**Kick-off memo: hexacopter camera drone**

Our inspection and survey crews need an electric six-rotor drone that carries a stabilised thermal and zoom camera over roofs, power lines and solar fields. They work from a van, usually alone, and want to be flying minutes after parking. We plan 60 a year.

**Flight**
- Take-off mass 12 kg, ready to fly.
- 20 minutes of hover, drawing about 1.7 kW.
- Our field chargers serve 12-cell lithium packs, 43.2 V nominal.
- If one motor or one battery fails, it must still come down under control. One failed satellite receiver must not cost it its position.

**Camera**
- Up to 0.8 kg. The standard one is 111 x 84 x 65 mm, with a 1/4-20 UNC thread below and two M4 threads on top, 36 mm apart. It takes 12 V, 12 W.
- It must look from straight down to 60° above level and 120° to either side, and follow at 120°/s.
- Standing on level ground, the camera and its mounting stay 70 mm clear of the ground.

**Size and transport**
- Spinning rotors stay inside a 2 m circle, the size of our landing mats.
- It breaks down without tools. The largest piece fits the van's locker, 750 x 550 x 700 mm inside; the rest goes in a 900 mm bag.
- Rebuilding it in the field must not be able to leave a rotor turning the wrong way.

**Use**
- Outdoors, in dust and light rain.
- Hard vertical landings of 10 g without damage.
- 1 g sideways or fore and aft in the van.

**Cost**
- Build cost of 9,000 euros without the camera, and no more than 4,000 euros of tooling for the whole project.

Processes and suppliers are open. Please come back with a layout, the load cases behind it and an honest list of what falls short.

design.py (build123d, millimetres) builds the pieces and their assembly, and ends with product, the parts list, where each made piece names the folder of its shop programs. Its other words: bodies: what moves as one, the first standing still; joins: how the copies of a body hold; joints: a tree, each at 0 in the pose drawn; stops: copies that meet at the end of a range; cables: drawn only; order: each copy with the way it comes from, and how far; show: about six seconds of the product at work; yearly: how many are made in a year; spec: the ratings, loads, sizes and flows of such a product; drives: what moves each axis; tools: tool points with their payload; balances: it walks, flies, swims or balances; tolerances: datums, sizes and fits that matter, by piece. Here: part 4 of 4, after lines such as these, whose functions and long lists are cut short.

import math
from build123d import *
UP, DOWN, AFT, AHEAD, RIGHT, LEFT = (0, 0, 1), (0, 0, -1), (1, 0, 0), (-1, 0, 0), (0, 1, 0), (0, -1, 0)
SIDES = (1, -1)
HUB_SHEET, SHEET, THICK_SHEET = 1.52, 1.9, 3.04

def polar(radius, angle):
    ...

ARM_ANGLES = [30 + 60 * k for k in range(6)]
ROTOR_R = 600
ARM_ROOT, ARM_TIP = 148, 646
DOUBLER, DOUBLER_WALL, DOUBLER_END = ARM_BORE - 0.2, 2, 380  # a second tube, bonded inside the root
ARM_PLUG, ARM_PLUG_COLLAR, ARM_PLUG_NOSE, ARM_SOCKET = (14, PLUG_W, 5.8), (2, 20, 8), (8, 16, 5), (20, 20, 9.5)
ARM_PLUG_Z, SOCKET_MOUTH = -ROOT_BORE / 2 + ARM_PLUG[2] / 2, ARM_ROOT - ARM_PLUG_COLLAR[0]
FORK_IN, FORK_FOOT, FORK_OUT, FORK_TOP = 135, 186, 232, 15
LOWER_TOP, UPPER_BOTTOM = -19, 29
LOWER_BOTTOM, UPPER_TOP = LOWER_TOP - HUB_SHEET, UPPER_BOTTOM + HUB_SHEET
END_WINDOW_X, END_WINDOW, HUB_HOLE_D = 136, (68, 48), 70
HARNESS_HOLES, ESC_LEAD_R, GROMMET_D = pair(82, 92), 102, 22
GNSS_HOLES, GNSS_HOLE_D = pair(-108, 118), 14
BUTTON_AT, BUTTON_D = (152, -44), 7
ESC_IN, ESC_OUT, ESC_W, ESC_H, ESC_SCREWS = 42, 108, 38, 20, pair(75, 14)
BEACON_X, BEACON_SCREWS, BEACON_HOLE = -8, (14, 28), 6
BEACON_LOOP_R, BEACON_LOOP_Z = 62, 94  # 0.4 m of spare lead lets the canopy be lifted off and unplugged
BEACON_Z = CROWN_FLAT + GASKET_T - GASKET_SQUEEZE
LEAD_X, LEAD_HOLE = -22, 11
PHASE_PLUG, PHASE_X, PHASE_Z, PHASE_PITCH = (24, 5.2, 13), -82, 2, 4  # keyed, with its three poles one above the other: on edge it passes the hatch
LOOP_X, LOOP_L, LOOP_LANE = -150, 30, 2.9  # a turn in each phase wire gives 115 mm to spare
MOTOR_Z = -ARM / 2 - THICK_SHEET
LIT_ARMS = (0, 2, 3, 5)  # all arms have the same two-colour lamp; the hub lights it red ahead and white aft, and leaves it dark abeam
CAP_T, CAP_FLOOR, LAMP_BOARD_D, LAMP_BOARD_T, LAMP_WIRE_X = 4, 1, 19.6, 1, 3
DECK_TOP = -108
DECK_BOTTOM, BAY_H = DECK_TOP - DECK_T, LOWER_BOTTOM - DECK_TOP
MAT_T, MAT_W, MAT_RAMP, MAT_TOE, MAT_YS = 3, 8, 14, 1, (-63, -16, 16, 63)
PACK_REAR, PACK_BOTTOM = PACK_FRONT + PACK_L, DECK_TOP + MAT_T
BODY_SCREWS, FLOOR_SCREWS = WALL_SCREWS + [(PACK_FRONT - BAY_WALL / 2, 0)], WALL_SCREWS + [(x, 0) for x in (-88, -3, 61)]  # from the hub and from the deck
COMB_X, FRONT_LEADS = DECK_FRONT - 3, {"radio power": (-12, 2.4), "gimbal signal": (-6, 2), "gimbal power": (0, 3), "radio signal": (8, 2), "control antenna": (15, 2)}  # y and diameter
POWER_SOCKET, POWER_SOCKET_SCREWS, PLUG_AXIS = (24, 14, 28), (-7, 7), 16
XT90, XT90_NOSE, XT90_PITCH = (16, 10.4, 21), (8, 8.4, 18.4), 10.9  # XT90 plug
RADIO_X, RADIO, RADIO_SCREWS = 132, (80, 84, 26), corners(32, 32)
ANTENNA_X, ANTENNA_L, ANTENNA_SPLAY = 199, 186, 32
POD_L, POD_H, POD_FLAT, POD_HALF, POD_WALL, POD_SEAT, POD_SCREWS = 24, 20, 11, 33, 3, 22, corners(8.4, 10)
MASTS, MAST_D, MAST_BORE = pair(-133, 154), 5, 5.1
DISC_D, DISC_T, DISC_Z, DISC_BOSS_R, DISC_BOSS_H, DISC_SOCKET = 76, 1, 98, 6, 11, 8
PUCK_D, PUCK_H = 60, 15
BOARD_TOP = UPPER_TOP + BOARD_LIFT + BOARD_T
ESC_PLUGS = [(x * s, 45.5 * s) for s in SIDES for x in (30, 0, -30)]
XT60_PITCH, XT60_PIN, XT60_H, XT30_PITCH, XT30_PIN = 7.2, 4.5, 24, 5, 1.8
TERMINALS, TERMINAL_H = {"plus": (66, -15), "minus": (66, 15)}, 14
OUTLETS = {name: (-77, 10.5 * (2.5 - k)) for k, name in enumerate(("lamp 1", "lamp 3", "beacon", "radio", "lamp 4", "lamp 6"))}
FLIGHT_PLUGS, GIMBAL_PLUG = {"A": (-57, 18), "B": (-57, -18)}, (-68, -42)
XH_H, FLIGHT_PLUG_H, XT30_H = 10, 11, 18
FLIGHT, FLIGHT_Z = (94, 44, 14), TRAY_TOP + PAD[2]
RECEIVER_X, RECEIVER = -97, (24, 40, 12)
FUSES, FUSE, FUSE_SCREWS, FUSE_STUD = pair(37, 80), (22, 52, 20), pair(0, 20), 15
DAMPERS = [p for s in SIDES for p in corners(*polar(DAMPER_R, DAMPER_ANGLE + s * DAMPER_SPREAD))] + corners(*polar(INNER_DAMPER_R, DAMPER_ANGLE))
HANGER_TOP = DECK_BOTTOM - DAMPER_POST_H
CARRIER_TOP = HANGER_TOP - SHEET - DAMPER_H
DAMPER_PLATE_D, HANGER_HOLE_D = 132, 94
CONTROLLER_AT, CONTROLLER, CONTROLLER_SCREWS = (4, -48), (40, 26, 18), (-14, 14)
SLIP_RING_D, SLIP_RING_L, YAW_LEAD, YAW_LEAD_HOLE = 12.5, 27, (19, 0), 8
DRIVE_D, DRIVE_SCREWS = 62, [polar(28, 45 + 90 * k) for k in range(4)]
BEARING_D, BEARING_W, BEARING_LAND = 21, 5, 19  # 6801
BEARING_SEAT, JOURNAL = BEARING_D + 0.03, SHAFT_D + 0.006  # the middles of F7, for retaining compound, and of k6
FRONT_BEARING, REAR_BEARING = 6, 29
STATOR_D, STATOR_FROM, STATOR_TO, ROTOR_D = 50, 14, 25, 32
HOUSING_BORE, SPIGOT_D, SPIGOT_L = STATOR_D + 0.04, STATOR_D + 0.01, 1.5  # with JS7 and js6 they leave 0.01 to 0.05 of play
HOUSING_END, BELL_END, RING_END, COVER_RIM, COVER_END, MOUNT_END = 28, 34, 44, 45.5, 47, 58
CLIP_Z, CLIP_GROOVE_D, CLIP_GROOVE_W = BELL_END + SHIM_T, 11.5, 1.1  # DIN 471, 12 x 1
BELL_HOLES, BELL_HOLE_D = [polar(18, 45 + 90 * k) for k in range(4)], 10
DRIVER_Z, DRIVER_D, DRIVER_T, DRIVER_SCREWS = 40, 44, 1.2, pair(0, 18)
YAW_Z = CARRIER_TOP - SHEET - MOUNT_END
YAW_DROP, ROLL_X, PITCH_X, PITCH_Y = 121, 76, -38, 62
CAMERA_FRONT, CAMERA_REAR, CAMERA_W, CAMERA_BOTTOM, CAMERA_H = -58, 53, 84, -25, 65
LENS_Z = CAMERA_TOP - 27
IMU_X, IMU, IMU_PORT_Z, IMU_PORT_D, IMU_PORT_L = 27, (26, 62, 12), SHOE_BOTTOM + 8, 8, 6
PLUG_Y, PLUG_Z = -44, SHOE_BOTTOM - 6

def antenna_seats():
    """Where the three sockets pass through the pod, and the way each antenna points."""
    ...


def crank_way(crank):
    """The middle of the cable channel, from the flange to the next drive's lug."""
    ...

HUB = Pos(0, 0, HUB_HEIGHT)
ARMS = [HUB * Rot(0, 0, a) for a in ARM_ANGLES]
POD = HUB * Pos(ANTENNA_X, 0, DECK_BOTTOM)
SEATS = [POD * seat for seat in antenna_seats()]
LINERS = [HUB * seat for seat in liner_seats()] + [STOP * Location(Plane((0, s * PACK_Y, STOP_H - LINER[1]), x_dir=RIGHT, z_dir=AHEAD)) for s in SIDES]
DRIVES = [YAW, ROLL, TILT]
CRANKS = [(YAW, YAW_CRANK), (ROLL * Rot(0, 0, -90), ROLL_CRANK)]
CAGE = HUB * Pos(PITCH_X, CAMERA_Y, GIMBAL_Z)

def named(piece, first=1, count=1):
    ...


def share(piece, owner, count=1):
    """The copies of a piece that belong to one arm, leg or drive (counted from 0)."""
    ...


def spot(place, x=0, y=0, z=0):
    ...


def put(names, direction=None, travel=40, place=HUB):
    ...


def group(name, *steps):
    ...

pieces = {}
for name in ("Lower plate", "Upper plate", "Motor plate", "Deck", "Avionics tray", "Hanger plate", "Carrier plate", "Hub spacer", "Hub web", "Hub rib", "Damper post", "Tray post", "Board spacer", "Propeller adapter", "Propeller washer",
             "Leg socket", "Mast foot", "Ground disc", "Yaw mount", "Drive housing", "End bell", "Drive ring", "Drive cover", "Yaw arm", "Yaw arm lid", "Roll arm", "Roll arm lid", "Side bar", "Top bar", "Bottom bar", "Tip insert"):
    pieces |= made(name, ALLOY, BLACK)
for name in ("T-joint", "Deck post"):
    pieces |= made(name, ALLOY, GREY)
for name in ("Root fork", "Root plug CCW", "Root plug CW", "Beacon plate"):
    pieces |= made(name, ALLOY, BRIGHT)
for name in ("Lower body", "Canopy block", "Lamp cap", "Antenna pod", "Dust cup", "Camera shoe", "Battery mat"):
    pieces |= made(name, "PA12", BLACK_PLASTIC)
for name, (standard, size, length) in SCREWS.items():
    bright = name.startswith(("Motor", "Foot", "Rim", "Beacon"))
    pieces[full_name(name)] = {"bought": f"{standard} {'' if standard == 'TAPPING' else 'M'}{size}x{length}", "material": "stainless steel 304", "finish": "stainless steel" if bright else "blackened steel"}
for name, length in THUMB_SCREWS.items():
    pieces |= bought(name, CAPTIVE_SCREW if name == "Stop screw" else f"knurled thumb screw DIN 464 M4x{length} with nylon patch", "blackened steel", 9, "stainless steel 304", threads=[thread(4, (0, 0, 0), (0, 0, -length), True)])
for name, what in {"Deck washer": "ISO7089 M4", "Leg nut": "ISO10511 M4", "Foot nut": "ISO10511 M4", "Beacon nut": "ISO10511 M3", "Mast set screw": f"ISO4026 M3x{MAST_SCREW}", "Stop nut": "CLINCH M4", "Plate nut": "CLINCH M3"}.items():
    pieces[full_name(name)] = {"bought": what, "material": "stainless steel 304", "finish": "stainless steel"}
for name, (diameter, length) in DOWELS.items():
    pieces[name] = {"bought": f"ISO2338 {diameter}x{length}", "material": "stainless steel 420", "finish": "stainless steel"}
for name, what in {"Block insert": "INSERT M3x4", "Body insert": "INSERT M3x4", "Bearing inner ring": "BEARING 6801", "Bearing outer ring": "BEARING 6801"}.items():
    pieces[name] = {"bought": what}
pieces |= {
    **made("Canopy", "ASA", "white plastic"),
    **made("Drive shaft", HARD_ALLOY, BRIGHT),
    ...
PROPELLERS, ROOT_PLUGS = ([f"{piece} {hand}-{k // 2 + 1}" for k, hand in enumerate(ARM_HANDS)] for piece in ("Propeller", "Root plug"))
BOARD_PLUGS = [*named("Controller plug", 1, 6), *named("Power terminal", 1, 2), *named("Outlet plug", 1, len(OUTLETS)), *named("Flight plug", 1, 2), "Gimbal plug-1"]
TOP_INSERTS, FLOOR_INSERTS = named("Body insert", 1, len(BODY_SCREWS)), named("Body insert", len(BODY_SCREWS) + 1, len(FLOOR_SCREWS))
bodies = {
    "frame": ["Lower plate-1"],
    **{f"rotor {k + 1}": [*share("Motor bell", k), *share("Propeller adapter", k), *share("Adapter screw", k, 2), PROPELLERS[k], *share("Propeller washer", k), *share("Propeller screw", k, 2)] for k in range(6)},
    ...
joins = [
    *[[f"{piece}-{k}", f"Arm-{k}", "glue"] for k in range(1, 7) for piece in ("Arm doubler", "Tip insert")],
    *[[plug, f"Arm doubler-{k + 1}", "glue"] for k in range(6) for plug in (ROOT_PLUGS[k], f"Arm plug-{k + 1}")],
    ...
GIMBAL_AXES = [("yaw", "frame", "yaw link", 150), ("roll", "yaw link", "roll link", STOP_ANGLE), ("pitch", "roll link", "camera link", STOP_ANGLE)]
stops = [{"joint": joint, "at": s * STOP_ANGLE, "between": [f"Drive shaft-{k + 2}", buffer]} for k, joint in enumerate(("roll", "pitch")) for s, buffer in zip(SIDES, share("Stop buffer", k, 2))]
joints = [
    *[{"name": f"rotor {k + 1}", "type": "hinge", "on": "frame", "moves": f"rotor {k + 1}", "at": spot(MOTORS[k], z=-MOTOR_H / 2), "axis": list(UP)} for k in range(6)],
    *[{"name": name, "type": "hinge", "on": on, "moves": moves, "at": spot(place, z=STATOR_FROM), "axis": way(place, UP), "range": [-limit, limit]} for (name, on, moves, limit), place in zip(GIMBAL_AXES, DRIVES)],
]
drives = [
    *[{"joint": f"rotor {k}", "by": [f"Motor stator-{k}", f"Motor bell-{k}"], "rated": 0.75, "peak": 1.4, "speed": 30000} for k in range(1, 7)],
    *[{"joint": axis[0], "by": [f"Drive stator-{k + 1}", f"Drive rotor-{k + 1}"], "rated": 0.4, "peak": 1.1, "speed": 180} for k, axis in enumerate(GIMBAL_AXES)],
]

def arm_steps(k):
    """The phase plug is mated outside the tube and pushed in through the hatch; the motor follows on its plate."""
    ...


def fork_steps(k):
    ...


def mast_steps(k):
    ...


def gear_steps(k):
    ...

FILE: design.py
def drive_steps(k):
    place = DRIVES[k]
    front, rear = ([f"Bearing inner ring-{2 * k + n}", f"Bearing outer ring-{2 * k + n}"] for n in (1, 2))
    closing = [put("Yaw mount-1", UP)] if k == 0 else [put(share(piece, k - 1), UP, 40, place) for piece in ("Drive ring", "Drive cover")]
    stop_pins = [put(share(piece, k - 1, 2), DOWN, 20, place) for piece in ("Stop pin", "Stop buffer") if k]
    return group(f"drive {k + 1}", put(share("Drive housing", k)), *stop_pins, put(front, DOWN, 20, place), put(share("Drive stator", k), UP, 30, place), put(share("Drive shaft", k), DOWN, 45, place),
                 put(share("Dust cup", k), DOWN, 20, place),
                 put(share("Drive rotor", k), UP, 35, place), put(share("End bell", k), UP, 25, place), put(rear, UP, 20, place),
                 *[put(share(piece, k, count), UP, 25, place) for piece, count in (("Shim", 1), ("Circlip", 1), ("Encoder magnet", 1), ("Encoder and driver", 1), ("Driver screw", 2))], *closing, put(share("Drive screw", k, 4), UP, 45, place))


def crank_steps(k, arm):
    place = CRANKS[k][0]
    return [put(f"{arm}-1", DOWN, 20, place), put(share("Flange screw", k, 4), DOWN, 20, place), put(f"{arm} lid-1", LEFT, 20, place), put(share("Lid screw", k, 3), LEFT, 20, place),
            drive_steps(k + 1), put(f"@drive {k + 2}", UP, 50, DRIVES[k + 1]), put(share("Lug screw", k, 2), UP, 25, DRIVES[k + 1])]


# Leads are laid before the plate, lid or cover that closes over them; they have no steps of their own
order = [
    put("Lower plate-1"), put(named("Plate nut", 1, 12), DOWN), put("Canopy seal-1", UP),
    group("bay", put("Lower body-1"), put(TOP_INSERTS, UP, 10), put(FLOOR_INSERTS, DOWN, 10), *[put(share("Bay liner", k), UP, 10, place) for k, place in enumerate(LINERS[:4])]),
    put("@bay", DOWN), put(named("Body screw", 1, len(BODY_SCREWS)), UP),
    *[step for k in range(6) for step in fork_steps(k)], put(named("Fork screw", 1, 20), DOWN),
    put(named("Speed controller", 1, 6), UP), put(named("Controller screw", 1, 12), UP),
    put(named("Grommet", 1, 2) + named("GNSS grommet", 1, 2), UP), put("Safety button-1", UP), put("Button nut-1", DOWN),
    put(named("Canopy block", 1, 2), UP), put(named("Block screw", 1, 4), DOWN), put("Block insert-1", AFT), put("Block insert-2", AHEAD),
    put(named("Hub spacer", 1, 4), UP, 55), put(named("Hub web", 1, 6), UP, 55), put(named("Web screw", 1, 12), DOWN),
    *[step for k in (1, 2) for step in (group(f"foot {k}", put(f"Mast foot-{k}"), put(f"Foot pin-{k}", DOWN, 10)), put(f"@foot {k}", UP), put(f"Mast brace-{k}", DOWN),
                                        put(named("Mast screw", k) + share("Brace screw", k - 1, 2), DOWN))],
    put(named("Hub rib", 1, 4), UP, 55),
    group("avionics", put("Upper plate-1"), put(named("Plate nut", 13, 4), DOWN), put(named("Grommet", 3, 8) + named("GNSS grommet", 3, 2), UP),
          put(["Receiver-1", *named("Main fuse", 1, 2)], UP), put(named("Unit screw", 11, 4), DOWN), put(named("Board spacer", 1, 4), UP),
          group("power board", put("Power board-1"), put(BOARD_PLUGS, UP)),
          put("@power board", UP), put(named("Tray post", 1, 4), UP), put("Avionics tray-1", UP), put(named("Board screw", 1, 4), UP, 55), put("Damping pad-1", UP), put("Flight controller-1", UP)),
    put("@avionics", UP), put(named("Fork screw", 21, 24) + named("Web screw", 13, 14), UP),
    put(named("Leg socket", 1, 4), DOWN), put(named("Leg screw", 1, 8), UP, 70),
    put(named("Deck post", 1, 4), DOWN, 95), put(named("Deck washer", 5, 4), UP), put(named("Rib screw", 1, 4), UP, 70),
    group("deck", put("Deck-1"), put(named("Stop nut", 1, 2), DOWN), put(named("Battery socket", 1, 2), UP), put(named("Unit screw", 1, 4), DOWN), put("Radio-1", DOWN), put(named("Unit screw", 5, 4), UP),
          put(named("Damper post", 1, 4), DOWN), put(named("Post screw", 1, 4), UP), put(named("Battery mat", 1, len(MAT_YS)), UP),
          group("antenna pod", put("Antenna pod-1"), *[step for k, seat in enumerate(SEATS) for step in (put(share("Antenna socket", k), DOWN, 25, seat), put(share("Antenna nut", k), UP, 15, seat))]),
          put("@antenna pod", DOWN), put(named("Pod screw", 1, 4), UP)),
    put("@deck", DOWN), put(named("Deck washer", 1, 4), DOWN), put(named("Deck screw", 1, 4) + named("Floor screw", 1, len(FLOOR_SCREWS)), DOWN),
    group("gimbal", drive_steps(0), put("@drive 1"), put("Slip ring sleeve-1", UP), put("Carrier plate-1", UP), put(named("Mount screw", 1, 4), UP), put("Gimbal grommet-1", UP), put(["Slip ring-1", "Slip ring rotor-1"], UP), put(named("Slip ring screw", 1, 3), UP),
          put("Gimbal controller-1", UP), put(named("Unit screw", 9, 2), DOWN),
          put(named("Damper", 1, len(DAMPERS)), UP), put("Hanger plate-1", UP), *crank_steps(0, "Yaw arm"), *crank_steps(1, "Roll arm"),
          put("Side bar-1", LEFT), put(named("Trim screw", 1, 4), LEFT), put("Cage pin-1", UP, 15), put("Bottom bar-1", DOWN), put(named("Bar screw", 1, 2), DOWN)),
    put("@gimbal", DOWN), put(named("Post screw", 5, 4), DOWN, 12),
    group("camera", put("Camera shoe-1"), put("Inertial sensor-1", UP), put("Camera plug-1", LEFT), put(["Camera-1", "Zoom lens-1", "Thermal lens-1"], UP), put("Tripod screw-1", DOWN),
          put("Top bar-1", UP), put(named("Camera screw", 1, 2), UP, 20)),
    put("@camera") | {"path": [[0, -1, 0], [0, 0, 11], [0, -130, 0]]}, put("Cage knob-1", UP, 20), put("Shoe knob-1", LEFT),
    *gear_steps(0), *gear_steps(1),
    *[put(share("Antenna", k), UP, 20, seat) for k, seat in enumerate(SEATS)],
    group("canopy", put("Canopy-1"), put("Beacon gasket-1", UP), put("Beacon plate-1", UP), put(named("Beacon screw", 1, 2), UP), put(named("Beacon nut", 1, 2), DOWN), put("Strobe-1", UP)),
    put("@canopy", UP, 130), put(named("Rim screw", 1), AFT), put(named("Rim screw", 2), AHEAD),
    *mast_steps(0), *mast_steps(1),
    *[step for k in range(6) for step in arm_steps(k)],
    put(named("Battery", 1, 2), AFT, 310),
    group("stop", put("Battery stop-1"), put(named("Bay liner", 5, 2), AHEAD, 10), *[put([f"Stop ferrule-{k}", f"Stop screw-{k}"], UP, 20) for k in (1, 2)]),
    put("@stop") | {"path": [[0, 0, 11], [160, 0, 0]]}, put(named("Battery plug", 1, 2), AFT),
    put(PROPELLERS, DOWN), put(named("Propeller washer", 1, 6), DOWN), put(named("Propeller screw", 1, 12), DOWN),
]


def cable(d, finish, points, place=HUB, body="frame", free=0):
    """A cable along straight runs, with bends of over three diameters; its first free bends hang in one curve. A point may begin with the body that carries it."""
    owners = [p[0] if isinstance(p[0], str) else body for p in points]
    run = [(place * Pos(*p[-3:])).position for p in points]
    ways = [(b - a).normalized() for a, b in zip(run, run[1:])]
    through = [(owners[0], run[0], ways[0])]
    for k, (owner, corner, before, after) in enumerate(zip(owners[1:], run[1:], ways, ways[1:])):
        reach = 3.2 * d * math.tan(math.radians(before.get_angle(after)) / 2)
        if k < free or reach < 0.05:
            through.append((owner, corner, (before + after).normalized()))
        else:
            through += [(owner, corner - before * reach, before), (owner, corner + after * reach, after)]
    through.append((owners[-1], run[-1], ways[-1]))
    return {"d": d, "finish": f"{finish} rubber", "through": [[owner, [round(v, 2) for v in p], [round(v, 4) for v in w]] for owner, p, w in through]}


def arch(start, end, top):
    """Up from one terminal, across, and down to another."""
    return [start, (*start[:2], top), (*end[:2], top), end]


def beside_arm(k, radius, across, z):
    return tuple(Vector(radius, across, z).rotate(Axis.Z, ARM_ANGLES[k]))


def outlet(name, top):
    return [(*OUTLETS[name], BOARD_TOP + XH_H), (*OUTLETS[name], top)]


def phase_loop(y):
    """One turn of a phase wire, as high as the tube's bore; it comes in on one lane and leaves on the next."""
    fore, aft, z = ROTOR_R + LOOP_X - LOOP_L / 2 - 9, ROTOR_R + LOOP_X + LOOP_L / 2 + 9, 9.1
    return [(fore - 25, y, -z), (aft, y, -z), (aft, y, z), (fore, y + LOOP_LANE, z), (fore, y + LOOP_LANE, -z), (aft + 6, y + LOOP_LANE, -z)]


def arm_cables(k):
    esc_top, low, (x, y) = LOWER_TOP + ESC_H, ARM_PLUG_Z, ESC_PLUGS[k]
    side, lead, near, far = math.copysign(1, y), ROTOR_R + LEAD_X, ROTOR_R + PHASE_X, ROTOR_R + PHASE_X + PHASE_PLUG[0]
    socket, plug, port = SOCKET_MOUTH - ARM_SOCKET[0], ARM_ROOT + ARM_PLUG[0], FLIGHT_Z + 12
    found = []
    for n, colour in ((-1, "red"), (0, "yellow"), (1, "black")):
        t, pole, bend = 3 * n, PHASE_Z + PHASE_PITCH * n, PHASE_Z + 2 * (n + 1)
        found += [cable(2.8, colour, points, ARMS[k]) for points in (
            [(ESC_OUT, t, low - 5), (ESC_OUT + 4, t, low - 5), (socket - 4, t, low), (socket, t, low)],  # the bow lets the socket float
            [(plug, t, low), (DOUBLER_END + 3, t, low), *phase_loop((2 * n - 0.5) * LOOP_LANE - 1), (near - 8, 0, pole), (near, 0, pole)],
            [(far, 0, pole), (far + 6, 0, pole), (lead - 14, t, bend), (lead, t, bend), (lead, t, MOTOR_Z - 6.5)])]
    found += [cable(3.4, colour, arch(beside_arm(k, ESC_LEAD_R, -s * side * XT60_PITCH / 2, esc_top), (x + s * XT60_PITCH / 2, y, BOARD_TOP + XT60_H), BOARD_TOP + XT60_H + 17 - 2 * s * math.copysign(1, x)))
              for s, colour in ((-1, "black"), (1, "red"))]
    found.append(cable(1.6, "white", [beside_arm(k, ESC_LEAD_R + 4, 0, esc_top), beside_arm(k, ESC_LEAD_R + 4, 0, port + 3), (x, side * 36, port + 3), (x, side * 28, port), (x, side * FLIGHT[1] / 2, port)]))
    if k in LIT_ARMS:
        t, level = 5 * side, BOARD_TOP + XH_H + 7
        round_board = [(-77, side * 60, level), (70, side * 60, level)] if x > 0 else []
        found.append(cable(2, "black", outlet(f"lamp {k + 1}", level) + round_board + [beside_arm(k, r, t * wider, z) for r, wider, z in ((107, 1, level), (107, 1, 9), (119, 1.3, low), (socket, 1.3, low))]))
    found.append(cable(2, "black", [(plug, 6.5, low), (FORK_OUT + 10, 6.5, low), (DOUBLER_END + 3, 6.5, 0), (DOUBLER_END + 25, 9.6, 0), (lead + 6, 9.6, 0), (ROTOR_R + 28, 0, LAMP_WIRE_X), (ARM_TIP + CAP_FLOOR, 0, LAMP_WIRE_X)], ARMS[k]))
    return found


def battery_cables():
    (x, y), socket_top, terminal_top, fuse_top = HARNESS_HOLES[0], DECK_TOP + POWER_SOCKET[2], BOARD_TOP + TERMINAL_H, UPPER_TOP + FUSE[2]
    fore, aft, plug, top = x - XT90_PITCH / 2, x + XT90_PITCH / 2, x + POWER_SOCKET[0] / 2 + XT90[0], terminal_top + 20
    (px, py), (mx, my), port = TERMINALS["plus"], TERMINALS["minus"], FLIGHT_Z + 11
    found = []
    for (fx, fy), s in zip(FUSES, SIDES):
        poles = [(d, colour, DECK_TOP + PLUG_AXIS + n * XT90_PITCH / 2) for d, colour, n in ((5, "red", 1), (2, "white", 0), (5, "black", -1))]
        found += [cable(d, colour, [(PACK_REAR, s * 54, z + 32), (plug + 18, s * 54, z + 32), (plug + 18, s * y, z), (plug, s * y, z)]) for d, colour, z in poles]
        found += [cable(6, "red", arch((fore, s * y, socket_top), (fx, fy + s * FUSE_STUD, fuse_top), top)),
                  cable(6, "red", arch((fx, fy - s * FUSE_STUD, fuse_top), (px, py + s * 3.2, terminal_top), top)),
                  cable(6, "black", [(aft, s * y, socket_top), (aft, s * y, top), (106, s * 40, top), (mx, my + s * 3.2, top), (mx, my + s * 3.2, terminal_top)]),
                  cable(2, "white", [(x, s * (y + 6), socket_top), (x, s * (y + 6), port), (70, s * 62, port + 7), (60, s * 34, port + 7), (56, s * 14, port), (FLIGHT[0] / 2, s * 14, port)])]
    return found

def avionics_cables():
    nose, tail, drop, radio = -FLIGHT[0] / 2, FLIGHT[0] / 2, -END_WINDOW_X, RADIO_X - RADIO[0] / 2
    (cx, cy), box_top = CONTROLLER_AT, CARRIER_TOP + CONTROLLER[2]
    low, middle, high = (FLIGHT_Z + z for z in (3, 7, 11))  # the flight controller's three rows of sockets

    def front_lead(name, colour, start, x, bottom, end):
        """Through the hub's front windows, down the lower body in its comb, and aft under the deck."""
        (y, d), top = FRONT_LEADS[name], start[-1][2]
        return cable(d, colour, start + [(x, y, top), (x, y, LOWER_BOTTOM), (COMB_X, y, LOWER_BOTTOM - 26), (COMB_X, y, bottom)] + end)

    found = [cable(2.4, "red", [(x, y, BOARD_TOP + FLIGHT_PLUG_H), (x, y, middle), (nose, y, middle)]) for x, y in FLIGHT_PLUGS.values()]
    service_loop = [(*polar(BEACON_LOOP_R, angle), BEACON_LOOP_Z) for angle in range(140, -161, -60)]
    middle_socket, beside_radio, behind_radio = DECK_BOTTOM - POD_H + POD_WALL + 4, RADIO[1] / 2 + 5, ANTENNA_X - POD_L / 2 - 7.5
    found += [
        cable(1.6, "black", outlet("beacon", 84) + service_loop + [(-32, 0, 106), (BEACON_X, 0, 106), (BEACON_X, 0, BEACON_Z + THICK_SHEET)], free=8),
        front_lead("gimbal power", "red", [(*GIMBAL_PLUG, BOARD_TOP + XT30_H), (*GIMBAL_PLUG, BOARD_TOP + XT30_H + 10)], drop + 12, -126, [(cx - 6, cy + 9, -126), (cx - 6, cy + 9, box_top)]),
        front_lead("radio power", "red", outlet("radio", BOARD_TOP + XH_H + 10), drop + 16, -119, [(radio, -12, -119)]),
        front_lead("radio signal", "black", [(nose, 8, low)], drop + 8, -119, [(radio, 8, -119)]),
        front_lead("gimbal signal", "black", [(nose, -4, low)], drop + 8, -133, [(cx - 14, cy + 9, -133), (cx - 14, cy + 9, box_top)]),
        front_lead("control antenna", "grey", [(RECEIVER_X - RECEIVER[0] / 2, FRONT_LEADS["control antenna"][0], UPPER_TOP + 7)], drop + 16, middle_socket,
                   [(x, y, middle_socket) for x, y in ((radio - 22, 15), (radio - 8, beside_radio), (behind_radio, beside_radio), (behind_radio, 0), (ANTENNA_X - 4.5, 0))]),
        cable(2.4, "black", [(cx + 14, cy + 9, box_top), (cx + 14, cy + 9, -128), (60, -22, -128), (radio, -22, -128)]),
        cable(1.6, "white", [(RECEIVER_X, 12, UPPER_TOP + RECEIVER[2]), (RECEIVER_X, 12, high), (nose, 12, high)]),
        cable(1.6, "white", [(*BUTTON_AT, LOWER_BOTTOM + 19), (*BUTTON_AT, 8), (END_WINDOW_X - 12, -6, 20), (END_WINDOW_X - 12, -6, high), (tail, -6, high)]),
    ]
    for (mx, my), (hx, hy), s in zip(MASTS, GNSS_HOLES, SIDES):
        top = DISC_Z + DISC_T + 7
        found.append(cable(3.4, "black", [(mx + PUCK_D / 2 + 6, my, top), (mx + 42, my, top - 0.5), (mx + 56, s * 172, 94), (mx + 61, s * 190, 66), (mx + 59, s * 196, 34), (mx + 47, s * 193, -3), (hx + 6, s * 179, -28),
                                          (hx + 2, s * 155, -36), (hx, hy, -36), (hx, hy, 48), (-58, s * 76, low), (-15, s * 66, low), (-15, s * FLIGHT[1] / 2, low)], free=7))
    for seat in antenna_seats()[1:]:
        _, y, z = (seat * Pos(0, 0, -POD_WALL - 4)).position
        found.append(cable(2, "grey", [(RADIO_X + RADIO[0] / 2 - ANTENNA_X, y, z), (-4.5, y, z)], POD))
    return found


def gimbal_cables():
    (cx, cy), box_top = CONTROLLER_AT, CARRIER_TOP + CONTROLLER[2]
    found = [cable(2.4, "black", arch((cx, cy + 9, box_top), (0, 0, CARRIER_TOP + 6), box_top + 10)),
             *[cable(2, colour, arch((cx + 7 + s * 1.2, cy + 9, box_top), (YAW_LEAD[0] + s * 1.2, YAW_LEAD[1], YAW_Z + DRIVER_Z + DRIVER_T), box_top + 10)) for s, colour in ((1, "red"), (-1, "black"))]]
    from_driver = [(2.8, 0, DRIVER_Z + 0.6), (0, 0, REAR_BEARING)]
    for (place, crank), (_, on, moves, _) in zip(CRANKS, GIMBAL_AXES):
        reach, drop, *_ = crank
        start = [(moves, 0, 0, CARRIER_TOP - SLIP_RING_L - YAW_Z)] if on == "frame" else [(on, *p) for p in from_driver]
        found.append(cable(2.4, "black", start + [(x, 0, z) for x, z in crank_way(crank)] + [(reach + 3.2, 0, DRIVER_D / 2 - drop)], place, moves))
    beside_camera = CAMERA_W / 2 + 4.5
    found.append(cable(2.4, "black", [("roll link", x, PITCH_Y + z, y) for x, y, z in from_driver] + [(0, beside_camera, 0), (IMU_X, beside_camera, IMU_PORT_Z), (IMU_X, IMU[1] / 2, IMU_PORT_Z)], CAGE, "camera link"))
    found.append(cable(3, "black", [(IMU_X + 6, PLUG_Y, PLUG_Z), (52, PLUG_Y - 1, PLUG_Z - 1), (63, -47, PLUG_Z + 10), (63, -52, LENS_Z - 36), (50, -59, LENS_Z - 10), (47, -52, LENS_Z), (46, -CAMERA_W / 2, LENS_Z + 4)], CAGE, "camera link", free=5))
    return found + [cable(1, colour, [(*at_hole, STATOR_TO), (*at_hole, DRIVER_Z)], place, on) for place, (_, on, _, _) in zip(DRIVES, GIMBAL_AXES) for at_hole, colour in zip(BELL_HOLES, ("red", "yellow", "black"))]


def safety_ties():
    """A loop of wire rope round the rims of both damper plates, ahead and aft, catches the gimbal if the dampers tear."""
    inner, outer, top, bottom = HANGER_HOLE_D / 2 - 4, DAMPER_PLATE_D / 2 + 4, HANGER_TOP + 4, CARRIER_TOP - SHEET - 5
    middle = (top + bottom) / 2
    return [cable(1.2, "grey", [(s * x, 0, z) for x, z in ((outer, middle), (outer, top), (inner, top), (inner, bottom), (outer, bottom), (outer, middle))]) for s in SIDES]


# Rails
#   43.2 V (50.4 full), 39 A in hover, 150 A for seconds: two 12S packs in parallel, each by its own XT90, 8 AWG leads and 80 A slow fuse (75 A at most) to the power board.
#   Either pack alone carries hover and a landing, with the thrust held to 90 A. Pulling both plugs isolates all.
#   A pack's board blocks only charging, from the charger or from the other pack. In flight it cuts nothing: it reports cells, temperature and current on its status lead,
#   and the flight controller warns and lands. It doesn't arm unless both packs answer and lie within 0.5 V.
#   Each branch has its own fuse on the board, which breaks the packs' 850 A and opens before a main fuse: six rotors 30 A, gimbal 6.3 A, three converters 2 A.
#   Behind its fuse each converter has a diode and 330 uF, which carry the 5 V load for 19 ms from empty packs; a shorted branch pulls the battery down for 4 ms.
#   5 V A and 5 V B, 3 A each: two converters on the battery, each on a latching six-way lead to the flight controller. Either alone carries it with receiver and pucks (0.8 A).
#   Each lead also brings the battery's voltage.
#   12 V, 3 A: a converter for radio (0.8 A), strobe and four lamps (0.2 A), each on a two-core lead behind a resettable fuse.
#   These outlets take the same plug, so all have one polarity. The lamps shine red or white by theirs, which the leads ahead reverse at the arm sockets.
#   Gimbal, on the battery, 0.7 A mean and 4.8 A with all three motors at peak: XT30 and 20 AWG; three slip ring ways a pole (6 A) carry the 3.3 A of roll, pitch and camera.
# Loads
#   Rotor motors 1 to 6, limited to 24 A (1.4 N m): a speed controller each; XT60 and 14 AWG to it, a signal lead from the flight controller, three 16 AWG phase wires through the
#   arm's connector to one keyed plug at the tip. With the motor plate off, it pulls out through the hatch on the wires' spare turn.
#   Gimbal motors, 1.5 A peak, and encoders: a driver board in each drive, with three phase wires; the yaw board has two leads from the gimbal controller;
#   one harness for power, CAN and video runs from it through slip ring, hollow shafts and arms to the other two and the interface in the shoe, which gives the camera 12 V.
#   GNSS pucks, receiver, both packs, radio, gimbal controller and safety button: a lead each to the flight controller. The button and the transmitter's switch stop the rotors.
#   Antennas: a coaxial lead each, from the radio to the outer two and from the control receiver to the middle one.
cables = [c for k in range(6) for c in arm_cables(k)] + battery_cables() + avionics_cables() + gimbal_cables() + safety_ties()


def fit(diameter, z, size, **more):
    return {"at": [diameter / 2, 0, z], "size": size, "ra": 0.8} | more


def shoulder(radius, z):
    return {"at": [0, radius, z], "place": 0.05}


# The two bearings of a drive lie within 0.055 of one line (8 minutes of arc), and the gap for the shim is 0.15 to 0.7
FRONT_MIDDLE, REAR_MIDDLE, SEAT_FACE = FRONT_BEARING + BEARING_W / 2, REAR_BEARING + BEARING_W / 2, [0, DRIVE_D / 2 - 2, HOUSING_END]
tolerances = {name: {"general": "ISO 2768-mK", "datums": datums, "features": features} for name, datums, features in (
    ("Drive housing", [SEAT_FACE, [HOUSING_BORE / 2, 0, STATOR_TO]],
     [fit(HOUSING_BORE, STATOR_TO, "JS7"), fit(BEARING_SEAT, FRONT_MIDDLE, "JS7", position=0.03), shoulder(BEARING_LAND / 2 + 0.5, FRONT_BEARING + BEARING_W)]),
    ("End bell", [SEAT_FACE, [SPIGOT_D / 2, 0, HOUSING_END - SPIGOT_L / 2]],
     [fit(SPIGOT_D, HOUSING_END - SPIGOT_L / 2, "js6"), fit(BEARING_SEAT, REAR_MIDDLE, "JS7", position=0.03), shoulder(BEARING_LAND / 2 + 0.5, REAR_BEARING)]),
    ("Drive shaft", [[0, JOURNAL / 2 + 0.6, FRONT_BEARING], [JOURNAL / 2, 0, FRONT_MIDDLE]],
     [fit(JOURNAL, FRONT_MIDDLE, "js6"), shoulder(CLIP_GROOVE_D / 2 + 0.1, CLIP_Z + CLIP_GROOVE_W)]))}

HOVER_TURNS = 1440
product = {
    "name": "Hexacopter camera drone",
    "yearly": 60,
    "pieces": pieces,
    "bodies": bodies,
    "joins": joins,
    "joints": joints,
    "stops": stops,
    "drives": drives,
    "tools": [{"on": "Camera-1", "at": spot(CAGE), "payload_kg": 0.8}],
    "tolerances": tolerances,
    "balances": True,
    "cables": cables,
    "order": order,
    "show": [{"light": True, "seconds": 0.3},
             *[{"move": {**{f"rotor {k + 1}": (-1) ** k * HOVER_TURNS * (n + 1) for k in range(6)}, **pose}, "seconds": 1.4, "steady": True}
               for n, pose in enumerate(({"yaw": 100, "pitch": -30}, {"yaw": -80, "pitch": -90}, {"yaw": 0, "roll": 30, "pitch": 15}, {"roll": 0, "pitch": 0}))]],
    "spec": {"grams": 12000, "volts": 43.2, "watts": 1700, "run_hours": 0.33, "use": "outdoor, vehicle"},
}
